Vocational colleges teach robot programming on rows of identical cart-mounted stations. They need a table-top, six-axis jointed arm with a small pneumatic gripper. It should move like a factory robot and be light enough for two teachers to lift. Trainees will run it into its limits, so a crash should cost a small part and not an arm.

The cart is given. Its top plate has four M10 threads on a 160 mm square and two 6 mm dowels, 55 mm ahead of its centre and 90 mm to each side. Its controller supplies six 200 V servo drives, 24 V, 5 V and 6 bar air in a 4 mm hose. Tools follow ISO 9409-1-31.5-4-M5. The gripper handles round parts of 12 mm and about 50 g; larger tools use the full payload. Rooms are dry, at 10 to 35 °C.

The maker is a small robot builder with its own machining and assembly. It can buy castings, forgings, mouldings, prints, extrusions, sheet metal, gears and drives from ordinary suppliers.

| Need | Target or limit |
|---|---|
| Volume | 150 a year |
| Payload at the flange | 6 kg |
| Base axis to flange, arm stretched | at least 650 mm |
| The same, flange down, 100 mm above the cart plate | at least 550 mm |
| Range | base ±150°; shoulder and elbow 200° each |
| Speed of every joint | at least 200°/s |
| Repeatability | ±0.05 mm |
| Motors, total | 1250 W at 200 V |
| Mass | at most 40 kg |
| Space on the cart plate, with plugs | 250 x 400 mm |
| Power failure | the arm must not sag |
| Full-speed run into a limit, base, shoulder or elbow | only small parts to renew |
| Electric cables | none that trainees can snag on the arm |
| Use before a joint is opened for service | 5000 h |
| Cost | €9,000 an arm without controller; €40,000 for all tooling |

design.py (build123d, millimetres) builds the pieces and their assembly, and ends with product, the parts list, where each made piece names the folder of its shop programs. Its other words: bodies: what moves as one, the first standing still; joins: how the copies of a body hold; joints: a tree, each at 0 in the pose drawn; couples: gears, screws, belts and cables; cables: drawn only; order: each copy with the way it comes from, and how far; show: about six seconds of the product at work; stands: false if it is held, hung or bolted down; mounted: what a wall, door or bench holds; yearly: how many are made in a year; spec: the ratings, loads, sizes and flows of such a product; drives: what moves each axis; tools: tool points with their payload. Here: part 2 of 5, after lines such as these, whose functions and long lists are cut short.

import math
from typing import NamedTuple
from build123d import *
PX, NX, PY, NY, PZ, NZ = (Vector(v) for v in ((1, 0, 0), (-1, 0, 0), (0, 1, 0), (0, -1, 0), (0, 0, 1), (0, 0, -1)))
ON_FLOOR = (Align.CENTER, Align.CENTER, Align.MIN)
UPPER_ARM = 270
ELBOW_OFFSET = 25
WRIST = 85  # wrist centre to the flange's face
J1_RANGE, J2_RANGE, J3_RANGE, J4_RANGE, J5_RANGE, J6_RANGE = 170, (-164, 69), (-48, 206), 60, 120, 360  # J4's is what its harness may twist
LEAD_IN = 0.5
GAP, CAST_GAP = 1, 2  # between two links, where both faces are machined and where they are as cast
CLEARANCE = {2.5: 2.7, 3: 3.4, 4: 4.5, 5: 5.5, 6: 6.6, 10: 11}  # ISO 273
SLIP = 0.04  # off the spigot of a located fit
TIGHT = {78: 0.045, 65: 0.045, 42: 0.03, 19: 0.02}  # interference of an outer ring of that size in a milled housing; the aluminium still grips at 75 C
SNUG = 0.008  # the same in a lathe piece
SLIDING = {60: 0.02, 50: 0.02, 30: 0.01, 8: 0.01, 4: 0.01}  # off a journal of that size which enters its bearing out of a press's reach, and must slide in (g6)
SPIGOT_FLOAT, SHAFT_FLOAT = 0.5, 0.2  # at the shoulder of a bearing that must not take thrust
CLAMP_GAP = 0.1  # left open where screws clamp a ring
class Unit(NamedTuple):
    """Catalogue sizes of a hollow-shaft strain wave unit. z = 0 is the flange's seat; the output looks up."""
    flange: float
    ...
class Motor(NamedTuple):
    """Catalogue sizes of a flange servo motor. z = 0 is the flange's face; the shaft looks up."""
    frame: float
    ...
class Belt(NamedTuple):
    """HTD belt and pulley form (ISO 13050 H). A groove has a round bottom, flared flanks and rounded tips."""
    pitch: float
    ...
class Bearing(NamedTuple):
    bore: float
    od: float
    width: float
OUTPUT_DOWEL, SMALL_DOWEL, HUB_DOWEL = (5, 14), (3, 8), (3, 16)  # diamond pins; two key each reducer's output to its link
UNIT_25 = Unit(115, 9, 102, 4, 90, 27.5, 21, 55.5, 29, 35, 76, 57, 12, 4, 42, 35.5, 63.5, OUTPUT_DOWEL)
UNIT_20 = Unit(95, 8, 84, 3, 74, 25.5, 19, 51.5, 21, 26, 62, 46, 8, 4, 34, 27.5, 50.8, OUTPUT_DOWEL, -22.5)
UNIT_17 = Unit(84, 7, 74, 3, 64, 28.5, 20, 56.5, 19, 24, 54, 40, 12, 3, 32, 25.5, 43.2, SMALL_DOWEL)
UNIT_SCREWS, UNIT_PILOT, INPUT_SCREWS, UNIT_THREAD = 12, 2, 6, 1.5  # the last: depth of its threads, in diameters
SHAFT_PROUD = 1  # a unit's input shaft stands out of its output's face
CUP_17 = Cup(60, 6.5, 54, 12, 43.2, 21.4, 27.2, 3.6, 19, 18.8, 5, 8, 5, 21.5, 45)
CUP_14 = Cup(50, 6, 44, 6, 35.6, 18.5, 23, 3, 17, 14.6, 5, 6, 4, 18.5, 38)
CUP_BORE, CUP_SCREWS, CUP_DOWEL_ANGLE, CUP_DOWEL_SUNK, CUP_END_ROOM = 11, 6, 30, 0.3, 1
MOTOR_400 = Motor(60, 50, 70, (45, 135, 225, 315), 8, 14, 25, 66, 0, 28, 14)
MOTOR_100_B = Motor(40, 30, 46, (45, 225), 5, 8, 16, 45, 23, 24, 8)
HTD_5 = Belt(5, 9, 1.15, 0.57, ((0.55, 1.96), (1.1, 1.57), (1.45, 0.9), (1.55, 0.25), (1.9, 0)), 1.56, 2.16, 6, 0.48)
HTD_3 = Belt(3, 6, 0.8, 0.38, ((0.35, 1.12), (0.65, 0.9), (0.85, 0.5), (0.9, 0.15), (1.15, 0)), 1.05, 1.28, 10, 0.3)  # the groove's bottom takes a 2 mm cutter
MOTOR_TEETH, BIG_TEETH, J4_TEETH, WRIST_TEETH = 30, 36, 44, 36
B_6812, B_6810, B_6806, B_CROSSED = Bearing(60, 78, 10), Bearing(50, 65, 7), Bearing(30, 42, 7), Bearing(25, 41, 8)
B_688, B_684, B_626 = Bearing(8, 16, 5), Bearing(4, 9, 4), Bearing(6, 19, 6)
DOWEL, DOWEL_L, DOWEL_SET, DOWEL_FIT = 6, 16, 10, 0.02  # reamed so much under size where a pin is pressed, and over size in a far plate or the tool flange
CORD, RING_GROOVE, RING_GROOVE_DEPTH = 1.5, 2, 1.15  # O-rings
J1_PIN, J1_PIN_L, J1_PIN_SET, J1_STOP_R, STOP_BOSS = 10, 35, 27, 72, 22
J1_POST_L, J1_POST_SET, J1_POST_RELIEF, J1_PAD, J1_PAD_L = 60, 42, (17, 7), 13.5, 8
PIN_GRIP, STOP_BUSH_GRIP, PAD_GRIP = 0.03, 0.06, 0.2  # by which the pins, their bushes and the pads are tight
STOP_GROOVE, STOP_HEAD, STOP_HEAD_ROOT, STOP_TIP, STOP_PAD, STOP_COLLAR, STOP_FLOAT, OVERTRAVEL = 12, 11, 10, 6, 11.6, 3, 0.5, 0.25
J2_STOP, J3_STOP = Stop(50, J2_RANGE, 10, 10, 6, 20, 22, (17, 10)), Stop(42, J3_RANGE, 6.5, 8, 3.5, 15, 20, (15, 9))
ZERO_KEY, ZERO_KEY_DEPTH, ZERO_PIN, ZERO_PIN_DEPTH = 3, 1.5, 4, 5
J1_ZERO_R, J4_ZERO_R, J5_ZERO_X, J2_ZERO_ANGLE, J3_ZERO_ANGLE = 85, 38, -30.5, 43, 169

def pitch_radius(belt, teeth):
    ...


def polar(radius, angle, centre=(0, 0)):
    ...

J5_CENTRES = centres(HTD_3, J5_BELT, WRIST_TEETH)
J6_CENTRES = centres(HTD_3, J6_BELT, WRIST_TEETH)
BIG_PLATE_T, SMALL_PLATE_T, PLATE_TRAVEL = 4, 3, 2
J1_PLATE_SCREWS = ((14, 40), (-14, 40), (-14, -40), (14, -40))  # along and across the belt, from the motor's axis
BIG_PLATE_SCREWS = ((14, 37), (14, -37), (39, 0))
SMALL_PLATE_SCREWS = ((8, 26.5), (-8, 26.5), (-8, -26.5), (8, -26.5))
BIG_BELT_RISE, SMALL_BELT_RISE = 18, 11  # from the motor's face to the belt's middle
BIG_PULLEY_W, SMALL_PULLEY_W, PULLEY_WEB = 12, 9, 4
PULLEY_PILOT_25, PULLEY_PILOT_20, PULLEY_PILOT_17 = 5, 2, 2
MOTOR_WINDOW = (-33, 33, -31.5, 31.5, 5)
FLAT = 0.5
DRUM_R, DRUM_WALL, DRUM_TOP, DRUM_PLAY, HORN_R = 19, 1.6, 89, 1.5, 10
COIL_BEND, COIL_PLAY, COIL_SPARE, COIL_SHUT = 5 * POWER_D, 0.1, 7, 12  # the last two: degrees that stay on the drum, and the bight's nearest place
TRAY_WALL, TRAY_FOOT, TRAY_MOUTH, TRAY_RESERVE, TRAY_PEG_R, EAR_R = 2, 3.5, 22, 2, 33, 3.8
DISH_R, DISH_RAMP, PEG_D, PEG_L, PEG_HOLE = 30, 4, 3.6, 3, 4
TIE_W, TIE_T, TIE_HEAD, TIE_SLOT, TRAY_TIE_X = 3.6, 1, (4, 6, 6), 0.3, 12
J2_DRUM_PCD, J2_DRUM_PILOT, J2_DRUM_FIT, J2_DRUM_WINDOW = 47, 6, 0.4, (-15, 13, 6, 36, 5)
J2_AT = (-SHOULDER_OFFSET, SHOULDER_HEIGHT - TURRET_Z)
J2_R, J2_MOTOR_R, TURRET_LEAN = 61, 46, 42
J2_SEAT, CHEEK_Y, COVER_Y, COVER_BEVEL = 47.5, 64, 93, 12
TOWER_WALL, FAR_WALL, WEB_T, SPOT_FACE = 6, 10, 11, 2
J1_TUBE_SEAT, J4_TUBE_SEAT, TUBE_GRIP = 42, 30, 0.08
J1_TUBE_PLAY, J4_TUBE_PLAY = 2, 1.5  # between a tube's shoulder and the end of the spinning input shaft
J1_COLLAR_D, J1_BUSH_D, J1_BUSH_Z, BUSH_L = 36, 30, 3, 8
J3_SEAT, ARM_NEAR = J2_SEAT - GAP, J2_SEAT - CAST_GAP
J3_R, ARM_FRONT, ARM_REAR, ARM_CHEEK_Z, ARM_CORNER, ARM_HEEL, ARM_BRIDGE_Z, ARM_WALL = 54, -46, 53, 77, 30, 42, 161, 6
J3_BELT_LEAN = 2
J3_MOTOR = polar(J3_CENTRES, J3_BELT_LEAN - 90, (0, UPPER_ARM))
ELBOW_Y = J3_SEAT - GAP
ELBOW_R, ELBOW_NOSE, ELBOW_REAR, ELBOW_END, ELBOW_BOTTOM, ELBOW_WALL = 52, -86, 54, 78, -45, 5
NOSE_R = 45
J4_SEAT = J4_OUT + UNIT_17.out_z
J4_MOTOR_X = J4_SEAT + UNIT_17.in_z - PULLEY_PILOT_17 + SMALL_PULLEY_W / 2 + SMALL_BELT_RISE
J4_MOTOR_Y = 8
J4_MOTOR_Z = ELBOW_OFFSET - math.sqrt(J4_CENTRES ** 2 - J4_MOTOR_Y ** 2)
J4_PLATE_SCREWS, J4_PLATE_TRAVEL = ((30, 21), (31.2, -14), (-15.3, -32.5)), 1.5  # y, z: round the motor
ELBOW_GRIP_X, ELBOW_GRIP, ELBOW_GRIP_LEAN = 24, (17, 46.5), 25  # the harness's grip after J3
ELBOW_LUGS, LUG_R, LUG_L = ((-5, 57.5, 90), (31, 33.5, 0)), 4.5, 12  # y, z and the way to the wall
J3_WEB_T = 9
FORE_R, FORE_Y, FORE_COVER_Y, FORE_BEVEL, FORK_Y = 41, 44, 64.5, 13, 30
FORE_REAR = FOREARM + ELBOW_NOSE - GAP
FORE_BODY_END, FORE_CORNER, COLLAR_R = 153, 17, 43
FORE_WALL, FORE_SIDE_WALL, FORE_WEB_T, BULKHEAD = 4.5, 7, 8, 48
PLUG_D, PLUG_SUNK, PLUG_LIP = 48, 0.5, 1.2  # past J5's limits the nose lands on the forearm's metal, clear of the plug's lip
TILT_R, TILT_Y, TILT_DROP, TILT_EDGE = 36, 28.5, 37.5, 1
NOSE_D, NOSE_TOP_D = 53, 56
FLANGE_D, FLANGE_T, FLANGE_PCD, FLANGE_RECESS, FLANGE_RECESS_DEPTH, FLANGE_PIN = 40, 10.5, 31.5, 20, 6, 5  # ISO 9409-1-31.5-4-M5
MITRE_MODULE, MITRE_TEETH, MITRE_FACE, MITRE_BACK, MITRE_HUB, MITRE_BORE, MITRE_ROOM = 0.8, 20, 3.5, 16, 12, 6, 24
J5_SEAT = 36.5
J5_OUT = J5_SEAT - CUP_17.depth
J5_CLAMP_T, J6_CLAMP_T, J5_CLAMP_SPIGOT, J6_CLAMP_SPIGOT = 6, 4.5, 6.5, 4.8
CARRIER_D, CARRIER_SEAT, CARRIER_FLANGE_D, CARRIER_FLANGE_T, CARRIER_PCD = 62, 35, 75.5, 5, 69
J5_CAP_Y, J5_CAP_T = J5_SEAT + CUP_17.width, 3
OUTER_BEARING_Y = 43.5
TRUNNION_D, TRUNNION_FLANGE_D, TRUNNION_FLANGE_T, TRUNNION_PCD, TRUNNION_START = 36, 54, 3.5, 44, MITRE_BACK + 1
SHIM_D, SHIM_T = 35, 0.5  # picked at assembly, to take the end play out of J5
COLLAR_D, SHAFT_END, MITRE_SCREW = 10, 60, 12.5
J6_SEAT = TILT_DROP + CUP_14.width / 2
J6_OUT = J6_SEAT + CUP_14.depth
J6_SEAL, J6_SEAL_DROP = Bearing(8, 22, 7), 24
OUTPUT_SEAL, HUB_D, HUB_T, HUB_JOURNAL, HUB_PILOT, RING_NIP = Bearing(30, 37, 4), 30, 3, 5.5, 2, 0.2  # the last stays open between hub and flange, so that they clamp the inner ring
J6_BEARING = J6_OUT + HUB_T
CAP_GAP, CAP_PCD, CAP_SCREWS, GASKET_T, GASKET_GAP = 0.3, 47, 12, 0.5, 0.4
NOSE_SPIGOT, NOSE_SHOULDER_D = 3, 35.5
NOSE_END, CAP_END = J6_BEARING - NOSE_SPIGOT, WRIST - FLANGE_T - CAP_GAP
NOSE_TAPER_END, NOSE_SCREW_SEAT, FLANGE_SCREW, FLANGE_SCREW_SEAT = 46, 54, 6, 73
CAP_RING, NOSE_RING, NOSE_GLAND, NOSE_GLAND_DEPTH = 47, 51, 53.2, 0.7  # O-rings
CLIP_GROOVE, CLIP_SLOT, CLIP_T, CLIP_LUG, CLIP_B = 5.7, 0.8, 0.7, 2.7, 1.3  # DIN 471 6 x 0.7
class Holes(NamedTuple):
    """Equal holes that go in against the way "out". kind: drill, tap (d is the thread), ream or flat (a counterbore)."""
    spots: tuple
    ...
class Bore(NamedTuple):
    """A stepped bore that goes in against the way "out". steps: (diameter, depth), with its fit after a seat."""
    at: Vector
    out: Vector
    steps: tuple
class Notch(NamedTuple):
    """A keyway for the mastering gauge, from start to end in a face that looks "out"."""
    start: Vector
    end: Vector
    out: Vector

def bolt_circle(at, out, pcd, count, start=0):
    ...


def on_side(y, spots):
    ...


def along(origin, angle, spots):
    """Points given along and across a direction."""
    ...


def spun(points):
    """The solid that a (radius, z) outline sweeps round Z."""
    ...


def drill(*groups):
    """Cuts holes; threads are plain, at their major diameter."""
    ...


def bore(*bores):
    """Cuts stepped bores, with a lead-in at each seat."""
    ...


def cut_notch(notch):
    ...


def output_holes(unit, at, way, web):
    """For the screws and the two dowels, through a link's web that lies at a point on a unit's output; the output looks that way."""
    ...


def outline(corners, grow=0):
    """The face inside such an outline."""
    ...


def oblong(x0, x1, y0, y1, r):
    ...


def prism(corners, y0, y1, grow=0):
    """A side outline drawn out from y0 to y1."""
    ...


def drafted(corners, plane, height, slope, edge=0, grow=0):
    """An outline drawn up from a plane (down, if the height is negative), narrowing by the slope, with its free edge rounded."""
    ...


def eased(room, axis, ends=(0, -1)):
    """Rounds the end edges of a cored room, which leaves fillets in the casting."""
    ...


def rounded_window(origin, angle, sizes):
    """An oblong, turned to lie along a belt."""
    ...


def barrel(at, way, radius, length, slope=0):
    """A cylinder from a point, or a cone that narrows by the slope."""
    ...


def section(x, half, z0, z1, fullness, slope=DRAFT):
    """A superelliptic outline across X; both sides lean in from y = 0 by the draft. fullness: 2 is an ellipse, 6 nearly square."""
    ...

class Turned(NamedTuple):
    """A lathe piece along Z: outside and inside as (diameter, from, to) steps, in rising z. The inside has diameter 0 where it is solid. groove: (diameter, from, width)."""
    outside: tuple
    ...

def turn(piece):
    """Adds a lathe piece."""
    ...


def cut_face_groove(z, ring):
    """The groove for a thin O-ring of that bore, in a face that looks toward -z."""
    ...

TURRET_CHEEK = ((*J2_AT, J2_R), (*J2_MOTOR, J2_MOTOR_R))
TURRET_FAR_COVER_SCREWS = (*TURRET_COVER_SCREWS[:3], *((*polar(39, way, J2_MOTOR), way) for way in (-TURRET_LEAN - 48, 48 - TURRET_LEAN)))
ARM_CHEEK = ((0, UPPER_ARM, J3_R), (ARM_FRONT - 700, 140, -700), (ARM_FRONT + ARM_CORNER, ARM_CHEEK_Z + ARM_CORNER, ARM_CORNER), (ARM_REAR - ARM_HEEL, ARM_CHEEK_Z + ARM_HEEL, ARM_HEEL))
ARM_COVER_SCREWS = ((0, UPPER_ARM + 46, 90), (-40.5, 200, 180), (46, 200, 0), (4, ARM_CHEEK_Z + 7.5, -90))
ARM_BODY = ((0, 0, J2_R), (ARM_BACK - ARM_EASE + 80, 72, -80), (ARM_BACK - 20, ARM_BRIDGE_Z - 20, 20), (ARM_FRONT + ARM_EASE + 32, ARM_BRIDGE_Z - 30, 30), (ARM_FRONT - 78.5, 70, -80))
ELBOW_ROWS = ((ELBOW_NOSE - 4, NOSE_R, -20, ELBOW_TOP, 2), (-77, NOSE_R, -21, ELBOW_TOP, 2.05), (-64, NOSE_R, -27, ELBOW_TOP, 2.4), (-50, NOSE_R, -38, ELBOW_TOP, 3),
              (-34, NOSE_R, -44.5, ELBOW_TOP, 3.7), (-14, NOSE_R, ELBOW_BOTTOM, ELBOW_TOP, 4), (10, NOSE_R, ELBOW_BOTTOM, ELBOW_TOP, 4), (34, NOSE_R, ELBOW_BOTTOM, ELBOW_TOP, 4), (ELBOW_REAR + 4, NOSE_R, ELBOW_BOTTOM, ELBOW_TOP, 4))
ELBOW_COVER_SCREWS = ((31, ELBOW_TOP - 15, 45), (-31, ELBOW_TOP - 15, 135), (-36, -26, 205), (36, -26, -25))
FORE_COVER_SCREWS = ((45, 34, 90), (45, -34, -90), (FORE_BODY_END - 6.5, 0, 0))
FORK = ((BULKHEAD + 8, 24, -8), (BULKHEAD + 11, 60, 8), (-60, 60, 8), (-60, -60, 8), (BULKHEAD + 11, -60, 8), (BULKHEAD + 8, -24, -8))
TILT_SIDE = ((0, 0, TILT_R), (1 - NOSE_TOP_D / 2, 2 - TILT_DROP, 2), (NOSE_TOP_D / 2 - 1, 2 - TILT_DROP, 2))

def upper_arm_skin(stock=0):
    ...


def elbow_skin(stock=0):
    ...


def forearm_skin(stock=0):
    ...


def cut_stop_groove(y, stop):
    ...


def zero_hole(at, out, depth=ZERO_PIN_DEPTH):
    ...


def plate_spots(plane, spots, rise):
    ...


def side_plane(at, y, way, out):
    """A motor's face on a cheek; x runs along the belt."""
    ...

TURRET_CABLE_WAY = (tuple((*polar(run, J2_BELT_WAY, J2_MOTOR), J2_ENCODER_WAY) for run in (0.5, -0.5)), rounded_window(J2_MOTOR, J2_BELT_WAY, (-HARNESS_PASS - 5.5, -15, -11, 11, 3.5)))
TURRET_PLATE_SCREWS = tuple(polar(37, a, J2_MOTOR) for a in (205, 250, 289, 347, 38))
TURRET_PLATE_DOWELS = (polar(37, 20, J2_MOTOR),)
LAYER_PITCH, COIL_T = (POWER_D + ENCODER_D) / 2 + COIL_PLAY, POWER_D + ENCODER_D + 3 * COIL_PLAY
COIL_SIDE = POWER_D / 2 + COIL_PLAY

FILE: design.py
INNER_TURN = DRUM_R + COIL_T - COIL_SIDE
OUTER_TURN = INNER_TURN + TRAY_WALL + COIL_T
WAIST_Z = INNER_TURN - 3 * COIL_BEND
WAIST = (math.ceil(math.sqrt((OUTER_TURN + COIL_BEND) ** 2 - WAIST_Z ** 2)), WAIST_Z)  # the tray narrows round it, past J2's stop and the covers' bosses


class Coil(NamedTuple):
    """The ribbon stands on edge, like a clock spring: one turn along the wall of a tray on the far plate, a bight that rolls in the tray's bay, and what is wound on a drum on the next link.
    A tray's x runs from the axis along its link, which leans so far below +x. floor and rim: the tray's levels in y. lead: the x at which the ribbon comes alongside the bay"""
    span: tuple
    lean: float
    columns: int
    floor: float
    rim: float
    lead: float
    screws: tuple

    def wrap(self, angle):
        """Degrees of ribbon on the drum at that angle of the joint."""
        return self.span[1] + COIL_SPARE - angle

    def arcs(self, layer, angle, bight):
        """(centre, radius, start, end) of the outer turn, the waist, the bight with its centre at that x, and the inner turn."""
        inset, short = layer * LAYER_PITCH, max(WAIST[0] - bight, 0)
        radius = COIL_BEND + short ** 2 / (8 * COIL_BEND)
        leave = 360 + math.degrees(math.atan2(WAIST[1], WAIST[0]) - math.acos((OUTER_TURN + COIL_BEND) / math.hypot(*WAIST)))
        lift = 270 + math.degrees(math.asin(short / (radius + COIL_BEND)))
        return [((0, 0), OUTER_TURN - inset, 90, leave), (WAIST, -COIL_BEND - inset, leave, lift),
                ((bight, INNER_TURN - radius), radius - inset, lift, 450), ((0, 0), INNER_TURN - inset, 90, 90 + self.wrap(angle))]

    def length(self, layer, angle, bight):
        """From the tray's tie to the drum's."""
        here, total = (TRAY_TIE_X, OUTER_TURN - layer * LAYER_PITCH), 0
        for centre, r, start, end in self.arcs(layer, angle, bight):
            total += math.dist(here, polar(r, start, centre)) + r * math.radians(end - start)
            here = polar(r, end, centre)
        return total

    def bight(self, layer, angle):
        """Where a layer's bight has rolled to; its length stays the same."""
        x = COIL_SHUT
        for _ in range(20):
            x += (self.length(layer, self.span[0], COIL_SHUT) - self.length(layer, angle, x)) / 2
        return x

    @property
    def bay(self):
        """x of the centre of the bay's round end."""
        return round(self.bight(0, self.span[1]) + TRAY_RESERVE)

    @property
    def tie_angle(self):
        """Of the drum's tie, in the drum's link."""
        return 90 + self.wrap(0) - self.lean

    @property
    def horn(self):
        return polar(DRUM_R - HORN_R, self.tie_angle)


J2_COIL = Coil(J2_RANGE, TURRET_LEAN, 4, CHEEK_Y + TRAY_FOOT, 88, 67, ((73, -34), polar(47, 135)))
J3_COIL = Coil(J3_RANGE, 90, 3, 71, 85.5, 76, ((37, -35), (30, 45)))
TRAY_PEGS = ((0, TRAY_PEG_R), (0, -TRAY_PEG_R))


class FarPlate(NamedTuple):
    """The cheek that closes a fork on the far side and carries the support bearing on a hollow spigot. The bearing centres it and a dowel in a slot stops it turning,
    so it is screwed down in line with the reducer"""
    outline: tuple
    seat: float
    axis: tuple
    bearing: Bearing
    ways: tuple
    screws: tuple
    dowels: tuple
    cover_screws: tuple
    stop: tuple
    zero: tuple
    tray_screws: tuple
    tray_pegs: tuple
    pocket: tuple = ()

    @property
    def spigot(self):
        """Diameter and end of its shoulder and of its journal."""
        return (self.bearing.bore + 5, self.seat - GAP + SPIGOT_FLOAT), (self.bearing.bore - SLIDING[self.bearing.bore], self.seat - GAP - self.bearing.width)

    @property
    def cable_bore(self):
        return Bore(Vector(self.axis[0], CHEEK_Y, self.axis[1]), PY, ((self.bearing.bore - 10, CHEEK_Y - self.spigot[1][1] + 1),))

    @property
    def stop_bore(self):
        """For the stop's bush, which goes in from under the cover."""
        x, z, d = self.stop
        return Bore(Vector(x, CHEEK_Y, z), PY, ((d, CHEEK_Y - self.seat + 0.5, "H7"),))

    @property
    def inner_holes(self):
        through = CHEEK_Y - self.seat + 1
        return Holes(on_side(self.seat, self.screws), NY, CLEARANCE[5], through), zero_hole(on_side(self.seat, [self.zero])[0], NY, through)

    @property
    def dowel_slot(self):
        """It points at the axis."""
        (x, z), = self.dowels
        way = math.degrees(math.atan2(z - self.axis[1], x - self.axis[0]))
        return tuple((*polar(run, way, (x, z)), (DOWEL + DOWEL_FIT) / 2) for run in (1, -1))

    @property
    def outer_holes(self):
        return Holes(on_side(CHEEK_Y, self.screws), PY, 10, CHEEK_Y - self.seat - FAR_PLATE_GRIP, "flat"), Holes(on_side(CHEEK_Y, self.cover_screws), PY, 3, 8, "tap"), *self.tray_holes

    @property
    def tray_holes(self):
        return Holes(on_side(CHEEK_Y, self.tray_screws), PY, 3, 8, "tap"), Holes(on_side(CHEEK_Y, self.tray_pegs), PY, PEG_HOLE, PEG_L + 1)


FAR_PLATE_GRIP, FAR_POCKET_DEPTH, DOWEL_SLOT_DEPTH, MOUTH_R = 11, 11, DOWEL_L - DOWEL_SET + 1, 3


def levelled(spots):
    """From the turret's frame into its far plate's, whose x runs from J2 to the motor."""
    return tuple((*along((0, 0), TURRET_LEAN, [(x - J2_AT[0], z - J2_AT[1])])[0], *rest) for x, z, *rest in spots)


TURRET_PLATE = FarPlate(levelled(TURRET_CHEEK), J2_SEAT, (0, 0), B_6812, tuple(map(levelled, TURRET_CABLE_WAY)), levelled(TURRET_PLATE_SCREWS), levelled(TURRET_PLATE_DOWELS), levelled(TURRET_FAR_COVER_SCREWS),
                        (*polar(J2_STOP.radius, TURRET_LEAN - 90), J2_STOP.bush), polar(J2_STOP.radius, TURRET_LEAN + J2_ZERO_ANGLE), J2_COIL.screws, TRAY_PEGS)


def far_plate(plate):
    (shoulder, shoulder_y), (journal, end) = plate.spigot
    with BuildPart() as cheek:
        add(prism(plate.outline, plate.seat, CHEEK_Y))
        add(barrel(on_side(plate.seat, [plate.axis])[0], NY, shoulder / 2, plate.seat - shoulder_y))
        add(barrel(on_side(shoulder_y, [plate.axis])[0], NY, journal / 2, shoulder_y - end))
        chamfer(cheek.faces().sort_by(Axis.Y)[0].edges(), LEAD_IN)
        add([prism(way, plate.seat, CHEEK_Y) for way in plate.ways], mode=Mode.SUBTRACT)
        if plate.pocket:
            add(prism(plate.pocket, CHEEK_Y - FAR_POCKET_DEPTH, CHEEK_Y), mode=Mode.SUBTRACT)
        add(prism(plate.dowel_slot, plate.seat, plate.seat + DOWEL_SLOT_DEPTH), mode=Mode.SUBTRACT)
        bore(plate.cable_bore, plate.stop_bore)
        fillet([edge for edge in cheek.edges().filter_by(GeomType.CIRCLE) if math.isclose(2 * edge.radius, plate.cable_bore.steps[0][0])], MOUTH_R)  # they lead the harness's drum in
        drill(*plate.inner_holes, *plate.outer_holes)
    return cheek.part


def make_turret_plate():
    return far_plate(TURRET_PLATE)


# ================================================================ Upper arm and its far plate
def output_bore(unit, y, web):
    """The recess in which a link takes a unit's flange and output, from its near face at -y, with a way through the web."""
    out = unit.out_z - GAP
    return Bore(Vector(0, -y, 0), NY, ((unit.flange + 2, unit.flange_t + unit.screw + 0.5), (unit.body + 2, out - UNIT_PILOT), (unit.out_d, out, "H7"), (unit.shaft + 3, out + web + SPOT_FACE + 1)))


def support_bore(unit, bearing, y, web):
    """The support bearing's seat, from the far face at y, and the spot face under the output's screws."""
    web_y = -y - GAP + unit.out_z + web
    return Bore(Vector(0, y, 0), PY, ((bearing.od - TIGHT[bearing.od], bearing.width, "R7"), (bearing.od - 5, bearing.width + 5), (unit.out_pcd + 10, y - web_y)))


J3_BELT_WAY = 90 + J3_BELT_LEAN
J3_MOTOR_PLANE = side_plane(J3_MOTOR, -CHEEK_Y, J3_BELT_WAY, NY)
J3_WINDOW = rounded_window(J3_MOTOR, J3_BELT_WAY, MOTOR_WINDOW)
ARM_CABLE_WAY = oblong(-23, 29, 89.5, 150, 7)
ARM_POCKET = oblong(-31, 37, 172, 212, 12)
ARM_PLATE = FarPlate(ARM_CHEEK, J3_SEAT, (0, UPPER_ARM), B_6810, (ARM_CABLE_WAY,), ((-32, 104), (37.5, 107), (-32, 144), (37.5, 143)), ((36, 125),), ARM_COVER_SCREWS, (0, UPPER_ARM - J3_STOP.radius, J3_STOP.bush),
                     polar(J3_STOP.radius, J3_ZERO_ANGLE, (0, UPPER_ARM)), *(along((0, UPPER_ARM), -J3_COIL.lean, spots) for spots in (J3_COIL.screws, TRAY_PEGS)), ARM_POCKET)
ARM_OUT_BORE, ARM_SUPPORT_BORE = output_bore(UNIT_25, J3_SEAT, WEB_T), support_bore(UNIT_25, B_6812, J3_SEAT, WEB_T)
ARM_OUT_HOLES, ARM_OUT_DOWELS = output_holes(UNIT_25, (0, UNIT_25.out_z - J2_SEAT, 0), PY, WEB_T)
ARM_ZERO_HOLE = zero_hole(on_side(J3_SEAT, [polar(J2_STOP.radius, J2_ZERO_ANGLE)])[0], PY)
ARM_UNIT_BORE = Bore(Vector(0, -J3_SEAT, UPPER_ARM), PY, ((UNIT_20.body, CHEEK_Y - J3_SEAT + 3, "H7"),))
ARM_UNIT_TAPS = Holes(bolt_circle((0, -CHEEK_Y, UPPER_ARM), NY, UNIT_20.pcd, UNIT_SCREWS, 15), NY, 3, CHEEK_Y - J3_SEAT + 3.5, "tap")
ARM_NEAR_COVER_TAPS = Holes(on_side(-CHEEK_Y, ARM_COVER_SCREWS), NY, 3, 8, "tap")
J3_PLATE_TAPS = Holes(plate_spots(J3_MOTOR_PLANE, BIG_PLATE_SCREWS, 0), NY, 5, 10, "tap")
ARM_FAR_TAPS = Holes(on_side(J3_SEAT, ARM_PLATE.screws), PY, 5, FAR_WALL + 2, "tap")
ARM_FAR_DOWELS = Holes(on_side(J3_SEAT, ARM_PLATE.dowels), PY, DOWEL - DOWEL_FIT, FAR_WALL + 1, "ream")
J2_DRUM_SEAT = UNIT_25.out_z + WEB_T - J2_SEAT
J2_DRUM_TAPS = Holes(on_side(J2_DRUM_SEAT, [polar(J2_DRUM_PCD / 2, a) for a in (30, 150, 270)]), PY, 3, WEB_T + 1, "tap")  # between the output's screws


def upper_arm_room(stock=0):
    """The barrel round J2, the neck, and the box for the J3 motor"""
    web_y = -J2_SEAT + UNIT_25.out_z + WEB_T + SPOT_FACE
    with BuildPart() as room:
        add(eased(prism(ARM_BODY, web_y, J3_SEAT - B_6812.width - 4, 1 - ARM_WALL), Axis.Y))
        add(eased(prism(ARM_BODY, 2 - J3_SEAT + ARM_WALL, J3_SEAT - FAR_WALL, 1 - ARM_WALL), Axis.Y).split(Plane.XY.offset(J2_R + 5)))
        add(prism(J3_WINDOW, -CHEEK_Y - stock, 0))
        add(prism(ARM_CABLE_WAY, 0, J3_SEAT + stock))
    return room.part


def arm_pocket(stock=0):
    return drafted(ARM_POCKET, Plane.XZ.offset(CHEEK_Y + stock), -FAR_POCKET_DEPTH - stock, 5, 3, stock * math.tan(math.radians(5)))


def arm_relief():
    """Beside the elbow the cheek's inner face stands back, round a raised seat for the J3 reducer"""
    back = ELBOW_Y + CAST_GAP
    seat = barrel((0, -back, UPPER_ARM), PY, UNIT_20.flange / 2, back - J3_SEAT)
    return prism(oblong(-J2_R, J2_R, ARM_BRIDGE_Z + 4, UPPER_ARM + J2_R, 1), -back, 0) - seat


def make_upper_arm():
    with BuildPart() as arm:
        add(upper_arm_skin())
        add([upper_arm_room(), arm_pocket(), arm_relief()], mode=Mode.SUBTRACT)
        bore(ARM_OUT_BORE, ARM_SUPPORT_BORE, ARM_UNIT_BORE)
        cut_stop_groove(J3_SEAT, J2_STOP)
        drill(ARM_OUT_HOLES, ARM_OUT_DOWELS, ARM_ZERO_HOLE, ARM_UNIT_TAPS, ARM_NEAR_COVER_TAPS, J3_PLATE_TAPS, ARM_FAR_TAPS, ARM_FAR_DOWELS, J2_DRUM_TAPS)
    return arm.part


def make_arm_plate():
    return far_plate(ARM_PLATE)


# ================================================================ Elbow housing
J4_MOTOR_PLANE = Plane((J4_MOTOR_X, J4_MOTOR_Y, J4_MOTOR_Z), x_dir=PY, z_dir=NX)
J4_PAD_X, J4_PAD_R, J4_PAD_H = J4_MOTOR_X - BIG_PLATE_T, 4, 2
J4_EAR_WAY = ((-15.6, -30.6, 4.7), (-15, -35, 4.7))  # a channel past the J3 boss, for the plate's near ear and for the driver
J4_KEYHOLE, J4_BELT_RELIEF = ((0, ELBOW_OFFSET, 24.5), (J4_MOTOR_Y, J4_MOTOR_Z, 19)), (23, 6.5)  # in the relief, the belt is brought in front of its pulley
ELBOW_OUT_BORE, ELBOW_SUPPORT_BORE = output_bore(UNIT_20, ELBOW_Y, J3_WEB_T), support_bore(UNIT_20, B_6810, ELBOW_Y, J3_WEB_T)
ELBOW_OUT_HOLES, ELBOW_OUT_DOWELS = output_holes(UNIT_20, (0, UNIT_20.out_z - J3_SEAT, 0), PY, J3_WEB_T)
ELBOW_ZERO_HOLE = zero_hole(on_side(ELBOW_Y, [polar(J3_STOP.radius, J3_ZERO_ANGLE)])[0], PY)
ELBOW_NOTCH = Notch(Vector(ELBOW_NOSE, 0, ELBOW_OFFSET - J4_ZERO_R), Vector(ELBOW_NOSE, 0, ELBOW_OFFSET - NOSE_R - 2), NX)
ELBOW_UNIT_BORE = Bore(Vector(ELBOW_NOSE, 0, ELBOW_OFFSET), NX, ((UNIT_17.flange + 1, J4_SEAT - ELBOW_NOSE), (UNIT_17.body, J4_SEAT - ELBOW_NOSE + UNIT_17.depth + 1, "H7")))
ELBOW_UNIT_TAPS = Holes(bolt_circle((J4_SEAT, 0, ELBOW_OFFSET), NX, UNIT_17.pcd, UNIT_SCREWS, 15), NX, 3, 7, "tap")
J4_PLATE_TAPS = Holes(tuple(Vector(J4_PAD_X, y, z) for y, z in J4_PLATE_SCREWS), PX, 3, 7, "tap")
ELBOW_LUG_TAPS = Holes(tuple(Vector(ELBOW_GRIP_X, y, z) for y, z, _ in ELBOW_LUGS), PX, 3, 8, "tap")
ELBOW_COVER_TAPS = Holes(tuple(Vector(ELBOW_REAR, y, z) for y, z, _ in ELBOW_COVER_SCREWS), PX, 3, 8, "tap")

def elbow_room(stock=0):
    """Room for the J4 motor, a keyhole for its belt, bosses for both sides of J3, and lugs for the harness's bracket"""
    bulkhead, web_y = J4_PAD_X - J4_PAD_H, -J3_SEAT + UNIT_20.out_z + J3_WEB_T + SPOT_FACE
    _, half, z0, z1, fullness = ELBOW_ROWS[-1]
    with BuildPart() as room:
        add(Solid.extrude(Face(section(bulkhead, half - ELBOW_WALL, z0 + ELBOW_WALL, z1 - ELBOW_WALL, fullness)), (ELBOW_REAR + stock + 1 - bulkhead, 0, 0)))
        bosses = [barrel((0, -ELBOW_Y, 0), PY, ELBOW_R + 1, 16), barrel((0, -ELBOW_Y, 0), PY, UNIT_20.body / 2 + 4, ELBOW_Y + web_y), barrel((0, ELBOW_Y, 0), NY, ELBOW_R - 2, B_6810.width + 2.5)]
        bosses += [Solid.extrude(Plane.YZ.offset(ELBOW_GRIP_X - LUG_L) * outline(((y, z, LUG_R), (*polar(12, way, (y, z)), LUG_R))), (LUG_L - 1, 0, 0)) for y, z, way in ELBOW_LUGS]
        bosses += [Solid.extrude(Plane.YZ.offset(ELBOW_REAR - 13) * outline(((y, z, 4.5), (*polar(12, way, (y, z)), 7))), (15 + stock, 0, 0)) for y, z, way in ELBOW_COVER_SCREWS]
        add(bosses, mode=Mode.SUBTRACT)
        add(Solid.extrude(Plane.YZ.offset(bulkhead) * outline(J4_EAR_WAY), (ELBOW_REAR + stock + 1 - bulkhead, 0, 0)))
        add([barrel(pad - PX * J4_PAD_H, PX, J4_PAD_R, J4_PAD_H + stock) for pad in (*J4_PLATE_TAPS.spots, *ELBOW_LUG_TAPS.spots)], mode=Mode.SUBTRACT)
        add(Solid.extrude(Plane.YZ.offset(bulkhead + 1) * outline(J4_KEYHOLE), (-17, 0, 0)))
        add(barrel((bulkhead, 0, ELBOW_OFFSET), PX, *J4_BELT_RELIEF))
    return room.part


def make_elbow_housing():
    with BuildPart() as elbow:
        add(elbow_skin())
        add(elbow_room(), mode=Mode.SUBTRACT)
        bore(ELBOW_OUT_BORE, ELBOW_SUPPORT_BORE, ELBOW_UNIT_BORE)
        cut_stop_groove(ELBOW_Y, J3_STOP)
        cut_notch(ELBOW_NOTCH)
        drill(ELBOW_OUT_HOLES, ELBOW_OUT_DOWELS, ELBOW_ZERO_HOLE, ELBOW_UNIT_TAPS, J4_PLATE_TAPS, ELBOW_LUG_TAPS, ELBOW_COVER_TAPS)
    return elbow.part


# ================================================================ Forearm
J5_MOTOR_PLANE = side_plane((J5_CENTRES, 0), -FORE_Y, 180, NY)
J6_MOTOR_PLANE = side_plane((J6_CENTRES, 0), FORE_Y, 180, PY)
FORE_WINDOW = oblong(J5_CENTRES - 21.5, J6_CENTRES + 22, -21.5, 21.5, 4)
FORE_WEB_X = FORE_REAR - UNIT_PILOT - FORE_WEB_T
FORE_PILOT = Bore(Vector(FORE_REAR, 0, 0), PX, ((UNIT_17.out_d, UNIT_PILOT, "H7"), (J4_TUBE_SEAT, UNIT_PILOT + FORE_WEB_T + SPOT_FACE, "H7")))
FORE_SPOT_FACE = Bore(Vector(FORE_WEB_X - SPOT_FACE - 1, 0, 0), NX, ((UNIT_17.out_pcd + 8, SPOT_FACE + 1), (J4_TUBE_SEAT, SPOT_FACE + 2, "H7")))
FORE_OUT_HOLES, FORE_OUT_DOWELS = output_holes(UNIT_17, (FORE_REAR - UNIT_PILOT, 0, 0), NX, FORE_WEB_T)
FORE_ZERO_HOLE = zero_hole((J5_ZERO_X, FORE_Y, 0), PY, FORE_Y - FORK_Y + 1)
FORE_NOTCH = Notch(Vector(FORE_REAR, 0, -J4_ZERO_R), Vector(FORE_REAR, 0, -COLLAR_R - 2), PX)
FORE_PLUG_BORE = Bore(Vector(BULKHEAD - 1, 0, 0), NX, ((PLUG_D + 3, PLUG_SUNK + 1), (PLUG_D, FORE_WALL + 2, "H7")))  # a long-shafted hex driver reaches the J4 output's screws through it
FORE_CARRIER_BORE = Bore(Vector(0, -FORE_Y, 0), NY, ((CARRIER_FLANGE_D + 0.5, FORE_Y - CARRIER_SEAT), (CARRIER_D, FORE_Y - FORK_Y + 1, "H7")))
FORE_CARRIER_TAPS = Holes(bolt_circle((0, -CARRIER_SEAT, 0), NY, CARRIER_PCD, 8, 22.5), NY, 3, CARRIER_SEAT - FORK_Y + 1, "tap")
FORE_TRUNNION_BORE = Bore(Vector(0, FORE_Y, 0), PY, ((TRUNNION_D, FORE_Y - FORK_Y + 1, "H7"),))
FORE_TRUNNION_TAPS = Holes(bolt_circle((0, FORE_Y, 0), PY, TRUNNION_PCD, 4, 45), PY, 3, 8, "tap")
J5_PLATE_TAPS = Holes(plate_spots(J5_MOTOR_PLANE, SMALL_PLATE_SCREWS, 0), NY, 3, FORE_SIDE_WALL + 1, "tap")
J6_PLATE_TAPS = Holes(plate_spots(J6_MOTOR_PLANE, SMALL_PLATE_SCREWS, 0), PY, 3, FORE_SIDE_WALL + 1, "tap")
FORE_NEAR_COVER_TAPS = Holes(on_side(-FORE_Y, FORE_COVER_SCREWS), NY, 3, 8, "tap")
FORE_FAR_COVER_TAPS = Holes(on_side(FORE_Y, FORE_COVER_SCREWS), PY, 3, 8, "tap")


def forearm_room(stock=0):
    """Room for both wrist motors, with a window to each side"""
    side, high = FORE_Y - FORE_SIDE_WALL, FORE_R - FORE_WALL
    with BuildPart() as room:
        add(eased(prism(oblong(BULKHEAD - 10, FORE_BODY_END - 4, -high, high, 8), -side, side), Axis.Y))
        add(prism(FORK, -FORE_Y, FORE_Y, FORE_WALL), mode=Mode.SUBTRACT)
        add(barrel((FORE_WEB_X - SPOT_FACE, 0, 0), NX, COLLAR_R - 9, 15))
        add(prism(FORE_WINDOW, -FORE_Y - stock, FORE_Y + stock))
    return room.part


def make_forearm():
    with BuildPart() as forearm:
        add(forearm_skin())
        add([forearm_room(), prism(FORK, -FORK_Y, FORK_Y)], mode=Mode.SUBTRACT)
        bore(FORE_PILOT, FORE_SPOT_FACE, FORE_PLUG_BORE, FORE_CARRIER_BORE, FORE_TRUNNION_BORE)
        cut_notch(FORE_NOTCH)
        drill(FORE_OUT_HOLES, FORE_OUT_DOWELS, FORE_ZERO_HOLE, FORE_CARRIER_TAPS, FORE_TRUNNION_TAPS, J5_PLATE_TAPS, J6_PLATE_TAPS, FORE_NEAR_COVER_TAPS, FORE_FAR_COVER_TAPS)
    return forearm.part


# ================================================================ Tilt housing
TILT_CUP_BORE = Bore(Vector(0, -TILT_Y, 0), NY, ((B_6810.od - TIGHT[B_6810.od], B_6810.width, "R7"), (B_6810.od - 5, B_6810.width + 1), (CUP_17.teeth_d + 2.8, TILT_Y - J5_OUT)))
TILT_CUP_PILOT = Holes((Vector(0, -J5_OUT, 0),), NY, CUP_BORE, 3.5, "ream")
TILT_CUP_TAPS = Holes(bolt_circle((0, -J5_OUT, 0), NY, CUP_17.boss_pcd, CUP_SCREWS), NY, CUP_17.screw, 12, "tap")
TILT_CUP_DOWEL_SET = SMALL_DOWEL[1] - CUP_17.boss_t + CUP_DOWEL_SUNK
TILT_CUP_DOWELS = Holes(bolt_circle((0, -J5_OUT, 0), NY, CUP_17.dowel_pcd, 2, CUP_DOWEL_ANGLE), NY, SMALL_DOWEL[0] - DOWEL_FIT, TILT_CUP_DOWEL_SET, "ream")
TILT_ZERO_HOLE = zero_hole((J5_ZERO_X, TILT_Y, 0), PY)
TILT_GEAR_BORE = Bore(Vector(0, TILT_Y, 0), PY, ((B_6806.od - TIGHT[B_6806.od], B_6806.width, "P7"), (B_6806.od - 4, TILT_Y - MITRE_BACK + 0.5), (MITRE_ROOM, TILT_Y - 4)))
TILT_J6_BORE = Bore(Vector(0, 0, -TILT_DROP), NZ, ((CUP_14.od, CUP_14.width / 2, "H7"), (CUP_14.room, CUP_14.width / 2 + CUP_END_ROOM), (J6_SEAL.od, TILT_DROP - J6_SEAL_DROP, "H7"),
                                                  (B_626.od - TIGHT[B_626.od], TILT_DROP - MITRE_BACK, "P7"), (17.6, TILT_DROP - 4.5)))
TILT_J6_TAPS = Holes(bolt_circle((0, 0, CUP_14.width - J6_SEAT), NZ, CUP_14.pcd, CUP_14.n), NZ, 3, 7, "tap")


def make_tilt_housing():
    with BuildPart() as housing:
        add(prism(TILT_SIDE, -TILT_Y, TILT_Y))
        chamfer([edge for side in housing.faces().filter_by(Axis.Y) for edge in side.edges()], TILT_EDGE)
        bore(TILT_CUP_BORE, TILT_GEAR_BORE, TILT_J6_BORE)
        drill(TILT_CUP_PILOT, TILT_CUP_TAPS, TILT_CUP_DOWELS, TILT_ZERO_HOLE, TILT_J6_TAPS)
    return housing.part


# ================================================================ Motor plates, with z = 0 on the motor's face
class MotorPlate(NamedTuple):
    """Its slots run the way of the belt, so that sliding the motor tensions it."""
    motor: Motor
    thickness: float
    corners: tuple
    slots: tuple
    way: float = 0
    travel: float = PLATE_TRAVEL

    @property
    def taps(self):
        return Holes(tuple(Vector(*polar(self.motor.pcd / 2, a), 0) for a in self.motor.holes), NZ, self.motor.screw, self.thickness + 1.5, "tap")

    @property
    def slot_outlines(self):
        return [((*polar(self.travel, self.way, (u, v)), w / 2), (*polar(-self.travel, self.way, (u, v)), w / 2)) for u, v, w in self.slots]


def mirrored(corners):
    """Completes the upper half of an outline."""
    return (*corners, *((x, -y, r) for x, y, r in corners[::-1] if y))


J4_AXIS_ON_PLATE = (-J4_MOTOR_Y, J4_MOTOR_Z - ELBOW_OFFSET)
J4_BELT_WAY = math.degrees(math.atan2(J4_AXIS_ON_PLATE[1], J4_AXIS_ON_PLATE[0]))
J4_SLOTS = tuple((y - J4_MOTOR_Y, J4_MOTOR_Z - z, CLEARANCE[3]) for y, z in J4_PLATE_SCREWS)
J1_PLATE = MotorPlate(MOTOR_400, BIG_PLATE_T, mirrored(((25, 25, 6), (17, 40, 7), (-17, 40, 7), (-25, 25, 6))), tuple((u, v, CLEARANCE[5]) for u, v in J1_PLATE_SCREWS))
BIG_PLATE = MotorPlate(MOTOR_400, BIG_PLATE_T, mirrored(((41, 0, 6), (17, 36.5, 6), (11, 36.5, 6), (-25, 25, 5))), tuple((u, v, CLEARANCE[5]) for u, v in BIG_PLATE_SCREWS))
SMALL_PLATE = MotorPlate(MOTOR_100_B, SMALL_PLATE_T, oblong(-20, 20, -31.5, 31.5, 5), tuple((u, v, CLEARANCE[3]) for u, v in SMALL_PLATE_SCREWS))
# The J4 plate is screwed down on three sides of its motor. It is open round the driven pulley, so the belt goes on, and is seen and felt, from the rear
J4_EAR_R = 3.5
J4_TOP_EAR, J4_FAR_EAR, J4_NEAR_EAR = ([(*polar(run, J4_BELT_WAY, slot), J4_EAR_R) for run in (-J4_PLATE_TRAVEL, J4_PLATE_TRAVEL)] for slot in J4_SLOTS)
J4_PLATE = MotorPlate(MOTOR_100_B, BIG_PLATE_T, ((16.5, 16.5, 3.5), *J4_NEAR_EAR, (-23.7, 10.8, -2.5), (-16, -16, 4.5), (-6, -41, -20), (*J4_TOP_EAR[1][:2], 4.5), J4_FAR_EAR[0]), J4_SLOTS, J4_BELT_WAY, J4_PLATE_TRAVEL)


def motor_plate(plate):
    with BuildPart() as part:
        with BuildSketch() as flat:
            add(outline(plate.corners))
            Circle(plate.motor.pilot / 2, mode=Mode.SUBTRACT)
            add([outline(slot) for slot in plate.slot_outlines], mode=Mode.SUBTRACT)
        extrude(flat.sketch, plate.thickness)
        drill(plate.taps)
    return part.part


def make_j1_motor_plate():
    return motor_plate(J1_PLATE)


def make_big_motor_plate():
    return motor_plate(BIG_PLATE)


def make_j4_motor_plate():
    return motor_plate(J4_PLATE)


def make_wrist_motor_plate():
    return motor_plate(SMALL_PLATE)


# ================================================================ Pulleys on the reducers, with z = 0 on the reducer's input end
class Pulley(NamedTuple):
    unit: Unit
    belt: Belt
    teeth: int
    width: float
    pilot: float

    @property
    def blank(self):
        od, low = round(2 * (pitch_radius(self.belt, self.teeth) - self.belt.land), 2), self.pilot - self.width
        return Turned(((od, low, self.pilot),), ((self.unit.in_pcd + 6, low, -PULLEY_WEB), (self.unit.bore, -PULLEY_WEB, 0), (self.unit.in_d, 0, self.pilot)))

    @property
    def holes(self):
        return Holes(bolt_circle((0, 0, -PULLEY_WEB), NZ, self.unit.in_pcd, INPUT_SCREWS), NZ, CLEARANCE[3], PULLEY_WEB, "flat")


PULLEY_25 = Pulley(UNIT_25, HTD_5, BIG_TEETH, BIG_PULLEY_W, PULLEY_PILOT_25)
PULLEY_20 = Pulley(UNIT_20, HTD_5, BIG_TEETH, BIG_PULLEY_W, PULLEY_PILOT_20)
PULLEY_17 = Pulley(UNIT_17, HTD_3, J4_TEETH, SMALL_PULLEY_W, PULLEY_PILOT_17)


def groove_outline(belt, teeth):
    """One groove, on +x: its bottom, and the tip on each side, closed outside the pulley."""
    rim, flare = pitch_radius(belt, teeth) - belt.land, math.radians(belt.flare)
    bottom, half = rim - belt.groove_depth + belt.groove_r, (belt.groove_r + belt.tip_r) / math.cos(flare)
    tip = math.sqrt((rim - belt.tip_r + 0.02) ** 2 - half ** 2)
    half += (tip - bottom) * math.tan(flare)
    return (bottom, 0, belt.groove_r), (tip, -half, -belt.tip_r), (rim + 0.3, 0.15 - half, 0.2), (rim + 0.3, half - 0.15, 0.2), (tip, half, -belt.tip_r)


def cut_grooves(belt, teeth, z0, z1, start=0):
    with BuildSketch(Plane.XY.offset(z0)) as grooves:
        with PolarLocations(0, teeth, start):
            add(outline(groove_outline(belt, teeth)))
    extrude(grooves.sketch, z1 - z0, mode=Mode.SUBTRACT)


def reducer_pulley(pulley):
    with BuildPart() as part:
        turn(pulley.blank)
        cut_grooves(pulley.belt, pulley.teeth, pulley.pilot - pulley.width, pulley.pilot)
        drill(pulley.holes)
    return part.part


def make_pulley_25():
    return reducer_pulley(PULLEY_25)


def make_pulley_20():
    return reducer_pulley(PULLEY_20)


def make_pulley_17():
    return reducer_pulley(PULLEY_17)


# ================================================================ Lathe pieces. In the wrist, z counts from the wrist centre
def lathe_piece(blank, *holes, flats=()):
    """flats: (shaft diameter, from, to), for set screws on the +x side."""
    with BuildPart() as part:
        turn(blank)
        drill(*holes)
        for d, z0, z1 in flats:
            with Locations((d - FLAT, 0, z0)):
                Box(d, d, z1 - z0, align=ON_FLOOR, mode=Mode.SUBTRACT)
    return part.part


def through(z, out, pcd, count, screw, depth, start=0):
    """A circle of clearance holes."""
    return Holes(bolt_circle((0, 0, z), out, pcd, count, start), out, CLEARANCE[screw], depth, "flat")


def keeper_groove(seat, z):
    """For the O-ring that keeps an acetal piece in its seat once the press fit has crept."""
    return round(seat - 2 * RING_GROOVE_DEPTH, 1), z, RING_GROOVE


# The tubes keep the harness off the spinning input shafts, and each holds the bush that grips it; z = 0 is under the lip
J1_TUBE_STEP, J4_TUBE_STEP, J1_TUBE_TOP = WEB_T - SHAFT_PROUD - J1_TUBE_PLAY, FORE_WEB_T - SHAFT_PROUD - J4_TUBE_PLAY, J1_BUSH_Z + BUSH_L
J1_TUBE = Turned(((UNIT_25.bore - 2, -75, -J1_TUBE_STEP), (J1_TUBE_SEAT + TUBE_GRIP, -J1_TUBE_STEP, 0), (J1_TUBE_SEAT + 5, 0, 2), (J1_COLLAR_D, 2, J1_TUBE_TOP)),
                 ((UNIT_25.bore - 6, -75, J1_BUSH_Z), (J1_BUSH_D, J1_BUSH_Z, J1_TUBE_TOP)), 0.6, keeper_groove(J1_TUBE_SEAT, -(J1_TUBE_STEP + RING_GROOVE) / 2))
J4_TUBE = Turned(((UNIT_17.bore - 1.5, -80, -J4_TUBE_STEP), (J4_TUBE_SEAT + TUBE_GRIP, -J4_TUBE_STEP, 0), (J4_TUBE_SEAT + 3.5, 0, 2)), ((UNIT_17.bore - 5, -80, 2),), 0.6,
                 keeper_groove(J4_TUBE_SEAT, -(J4_TUBE_STEP + RING_GROOVE) / 2))
FORE_PLUG = Turned(((PLUG_D + 2.5, -PLUG_LIP, 0), (PLUG_D + TUBE_GRIP, 0, FORE_WALL - PLUG_SUNK)), groove=keeper_groove(PLUG_D, 0.8))


J1_POST, CENTRE_DEPTH = Turned(((J1_PIN, 0, J1_POST_L),), edge=0.6), 4


def make_j1_stop_post():
    with BuildPart() as post:
        turn(J1_POST)
        add(spun([(0, 0), (CENTRE_DEPTH * math.tan(math.radians(30)), 0), (0, CENTRE_DEPTH)]), mode=Mode.SUBTRACT)  # for the lathe's centre
    return post.part


def stop_pin(stop):
    """z = 0 is the far plate's inner face; the shank is pressed flush with its bush. The head's root is tapered, so that it rolls on the groove's end as the pin bends"""
    shank, middle, end = stop.pin + PIN_GRIP, GAP + stop.head / 2, GAP + stop.head
    return Turned(((shank, -stop.bush_l, GAP), (max(shank, STOP_HEAD_ROOT), GAP, middle, STOP_HEAD), (STOP_HEAD, middle, end), (STOP_TIP, end, end + stop.pad_l)), edge=LEAD_IN)


def stop_bush(stop, plate):
    """Spreads the pin's load over the plate's whole thickness; its collar stops it, and takes the puller"""
    face, (relief, depth) = plate.seat - CHEEK_Y, stop.relief
    return Turned(((relief, -stop.bush_l, face - STOP_COLLAR), (stop.bush + STOP_COLLAR, face - STOP_COLLAR, face), (stop.bush + STOP_BUSH_GRIP, face, 0)),
                  ((stop.pin, -stop.bush_l, -depth), (relief, -depth, 0)), LEAD_IN)


J2_STOP_PIN, J3_STOP_PIN, J2_STOP_BUSH, J3_STOP_BUSH = stop_pin(J2_STOP), stop_pin(J3_STOP), stop_bush(J2_STOP, TURRET_PLATE), stop_bush(J3_STOP, ARM_PLATE)


def make_stop_pin():
    return lathe_piece(J2_STOP_PIN)


def make_j3_stop_pin():
    return lathe_piece(J3_STOP_PIN)


def make_stop_bush():
    return lathe_piece(J2_STOP_BUSH)


def make_j3_stop_bush():
    return lathe_piece(J3_STOP_BUSH)


def make_j1_tube():
    return lathe_piece(J1_TUBE)


def make_j4_tube():
    return lathe_piece(J4_TUBE)


def make_forearm_plug():
    return lathe_piece(FORE_PLUG)


# ---- J5
J5_BEARING_Y, CARRIER_TOP = TILT_Y - B_6810.width, CARRIER_SEAT + CARRIER_FLANGE_T
CARRIER = Turned(((B_6810.bore - SLIDING[B_6810.bore], J5_BEARING_Y, TILT_Y), (B_6810.bore + 4, TILT_Y, TILT_Y + 0.5), (CARRIER_D - SLIP, TILT_Y + 0.5, CARRIER_SEAT), (CARRIER_FLANGE_D, CARRIER_SEAT, CARRIER_TOP)),
                 ((CUP_17.room, J5_BEARING_Y, J5_SEAT), (CUP_17.od, J5_SEAT, CARRIER_TOP)))
CARRIER_HOLES = through(CARRIER_TOP, PZ, CARRIER_PCD, 8, 3, CARRIER_FLANGE_T, 22.5)
CARRIER_TAPS = Holes(bolt_circle((0, 0, J5_SEAT), PZ, CUP_17.pcd, CUP_17.n), PZ, 3, 5.5, "tap")
OUTER_BEARING_END, J5_CAP_TOP, J5_CAP_RELIEF = OUTER_BEARING_Y + B_688.width, J5_CAP_Y + J5_CAP_T, J5_CAP_Y + CUP_END_ROOM
J5_CAP = Turned(((CUP_17.od + 2.8, J5_CAP_Y - 2, J5_CAP_TOP), (B_688.od + 6, J5_CAP_TOP, OUTER_BEARING_END + 1)),
                ((CUP_17.od, J5_CAP_Y - 2, J5_CAP_Y), (CUP_17.room, J5_CAP_Y, J5_CAP_RELIEF), (B_688.od - SNUG, J5_CAP_RELIEF, OUTER_BEARING_END), (B_688.od - 2, OUTER_BEARING_END, OUTER_BEARING_END + 1)), 0.2)
J5_CAP_HOLES = through(J5_CAP_TOP, PZ, CUP_17.pcd, CUP_17.n, 3, J5_CAP_T)
J5_CLAMP_TOP, J5_HUB_Y = J5_OUT + CUP_17.boss_t + J5_CLAMP_T, J5_SEAT - CUP_17.hub_l
J5_SHAFT = Turned(((B_684.bore - SLIDING[B_684.bore], J5_CLAMP_TOP - B_684.width, J5_CLAMP_TOP + SHAFT_FLOAT), (B_684.bore + 1.4, J5_CLAMP_TOP + SHAFT_FLOAT, J5_HUB_Y - 1), (COLLAR_D, J5_HUB_Y - 1, J5_HUB_Y),
                   (B_688.bore - SLIDING[B_688.bore], J5_HUB_Y, SHAFT_END)))
PULLEY_FLAT = (B_688.bore, FORE_Y + SMALL_BELT_RISE - 3, FORE_Y + SMALL_BELT_RISE + 3)
J5_SHAFT_FLATS = ((B_688.bore, J5_HUB_Y + 0.5, J5_SEAT - 0.5), PULLEY_FLAT)


def clamp_ring(cup, thickness, spigot):
    """Holds a cup by its boss, centres it, and carries the input shaft's inner bearing. z = 0 lies on the boss."""
    seat = thickness - B_684.width
    blank = Turned(((CUP_BORE - SLIP, -spigot, 0), (cup.boss - 0.2, 0, thickness)), ((B_684.od - 2, -spigot, seat), (B_684.od - SNUG, seat, thickness)))
    return blank, through(thickness, PZ, cup.boss_pcd, CUP_SCREWS, cup.screw, thickness)


J5_CLAMP, J6_CLAMP = clamp_ring(CUP_17, J5_CLAMP_T, J5_CLAMP_SPIGOT), clamp_ring(CUP_14, J6_CLAMP_T, J6_CLAMP_SPIGOT)


def make_spline_carrier():
    return lathe_piece(CARRIER, CARRIER_HOLES, CARRIER_TAPS)


def make_input_cap():
    with BuildPart() as cap:
        turn(J5_CAP)
        drill(J5_CAP_HOLES)
        cut_face_groove(J5_CAP_Y, CAP_RING)
    return cap.part


def make_j5_shaft():
    return lathe_piece(J5_SHAFT, flats=J5_SHAFT_FLATS)


def make_j5_clamp_ring():
    return lathe_piece(*J5_CLAMP)


# ---- The drive to J6 through the far cheek
TRUNNION_TOP, MITRE_FRONT = FORE_Y + TRUNNION_FLANGE_T, 7
TRUNNION = Turned(((B_6806.bore - 2, TRUNNION_START, TILT_Y - B_6806.width), (B_6806.bore - SLIDING[B_6806.bore], TILT_Y - B_6806.width, TILT_Y + SHIM_T), (TRUNNION_D - SLIP, TILT_Y + SHIM_T, FORE_Y),
                   (TRUNNION_FLANGE_D, FORE_Y, TRUNNION_TOP), (B_688.od + 6, TRUNNION_TOP, OUTER_BEARING_END)),
                  ((B_688.od - SNUG, TRUNNION_START, TRUNNION_START + B_688.width), (B_688.od - 2, TRUNNION_START + B_688.width, OUTER_BEARING_Y), (B_688.od - SNUG, OUTER_BEARING_Y, OUTER_BEARING_END)))
TRUNNION_HOLES = through(TRUNNION_TOP, PZ, TRUNNION_PCD, 4, 3, TRUNNION_FLANGE_T, 45)
MITRE_FLAT = (MITRE_BORE, MITRE_SCREW - 2, MITRE_SCREW + 2)
CROSS_SHAFT = Turned(((MITRE_BORE - SLIP / 2, MITRE_FRONT, MITRE_BACK), (COLLAR_D, MITRE_BACK, TRUNNION_START), (B_688.bore - SLIDING[B_688.bore], TRUNNION_START, SHAFT_END)))
CROSS_SHAFT_FLATS = (MITRE_FLAT, PULLEY_FLAT)
J6_CLAMP_TOP, J6_SHOULDER = J6_OUT - CUP_14.boss_t - J6_CLAMP_T, J6_SEAT - CUP_14.width - 0.5

J6_SHAFT = Turned(((B_626.bore, MITRE_FRONT, MITRE_BACK + B_626.width), (J6_SEAL.bore, MITRE_BACK + B_626.width, J6_SHOULDER), (CUP_14.shaft - SLIP / 2, J6_SHOULDER, J6_CLAMP_TOP - 1),
                   (B_684.bore + 1, J6_CLAMP_TOP - 1, J6_CLAMP_TOP - SHAFT_FLOAT), (B_684.bore - SLIDING[B_684.bore], J6_CLAMP_TOP - SHAFT_FLOAT, J6_CLAMP_TOP + B_684.width)), groove=(CLIP_GROOVE, J6_SEAT + CUP_14.hub_l, CLIP_SLOT))
J6_SHAFT_FLATS = (MITRE_FLAT, (CUP_14.shaft, J6_SEAT + 0.5, J6_SEAT + CUP_14.hub_l - 0.5))


def make_trunnion():
    return lathe_piece(TRUNNION, TRUNNION_HOLES)


def make_cross_shaft():
    return lathe_piece(CROSS_SHAFT, flats=CROSS_SHAFT_FLATS)


def make_j6_shaft():
    return lathe_piece(J6_SHAFT, flats=J6_SHAFT_FLATS)


def make_j6_clamp_ring():
    return lathe_piece(*J6_CLAMP)


# ---- J6's housing and output
J6_BEARING_END, HUB_END, FLANGE_BACK, NOSE_TOP = J6_BEARING + B_CROSSED.width, J6_BEARING + HUB_JOURNAL, WRIST - FLANGE_T, TILT_DROP + CLAMP_GAP
# The crossed roller bearing's whole seat is one unbroken bore in the cap. The nose's screws end behind it, and the nose's spigot centres the cap and clamps the split outer ring
NOSE_STEP = NOSE_SCREW_SEAT - 1  # beside the screws' heads the bore narrows round the cup's closed end, which stays round
NOSE_COUNTERBORE, NOSE_WAIST = 6, 36.4
NOSE = Turned(((NOSE_TOP_D, NOSE_TOP, NOSE_TAPER_END, NOSE_D), (NOSE_D, NOSE_TAPER_END, NOSE_END), (B_CROSSED.od - SNUG, NOSE_END, J6_BEARING)),
              ((NOSE_GLAND, NOSE_TOP, NOSE_TOP + NOSE_GLAND_DEPTH), (CUP_14.od, NOSE_TOP + NOSE_GLAND_DEPTH, J6_SEAT), (CUP_14.room, J6_SEAT, NOSE_STEP), (NOSE_WAIST, NOSE_STEP, J6_OUT + 0.5),
               (NOSE_SHOULDER_D, J6_OUT + 0.5, J6_BEARING)))
NOSE_HOLES = (through(J6_BEARING, PZ, CUP_14.pcd, CUP_14.n, 3, J6_BEARING - J6_SEAT), Holes(bolt_circle((0, 0, J6_BEARING), PZ, CUP_14.pcd, CUP_14.n), PZ, NOSE_COUNTERBORE, J6_BEARING - NOSE_SCREW_SEAT, "flat"))
NOSE_TAPS = Holes(bolt_circle((0, 0, NOSE_END), PZ, CAP_PCD, CAP_SCREWS, 15), PZ, 2.5, 6.5, "tap")
CAP_TOP = NOSE_END + GASKET_GAP  # the cap bears on the outer ring, and squeezes the gasket in what stays open
BEARING_CAP = Turned(((NOSE_D, CAP_TOP, CAP_END),), ((B_CROSSED.od, CAP_TOP, J6_BEARING_END), (OUTPUT_SEAL.od, J6_BEARING_END, CAP_END)))
BEARING_CAP_HOLES = through(CAP_END, PZ, CAP_PCD, CAP_SCREWS, 2.5, CAP_END - CAP_TOP, 15)
CAP_NOTCH = Notch(Vector(0, -FLANGE_D / 2 - ZERO_KEY / 2, CAP_END), Vector(0, -NOSE_D / 2 - 2, CAP_END), PZ)
GASKET_HOLES = ((0, 0, B_CROSSED.od + 0.1), *((spot.X, spot.Y, BEARING_CAP_HOLES.d) for spot in BEARING_CAP_HOLES.spots))
# The hub carries the cup. Two pins run from the cup's boss, where their diamond heads are, through it into the flange, and one screw draws hub and flange onto the inner ring
J6_JOURNAL, HUB_DOWEL_TOP = B_CROSSED.bore - SNUG, J6_OUT - CUP_14.boss_t + CUP_DOWEL_SUNK
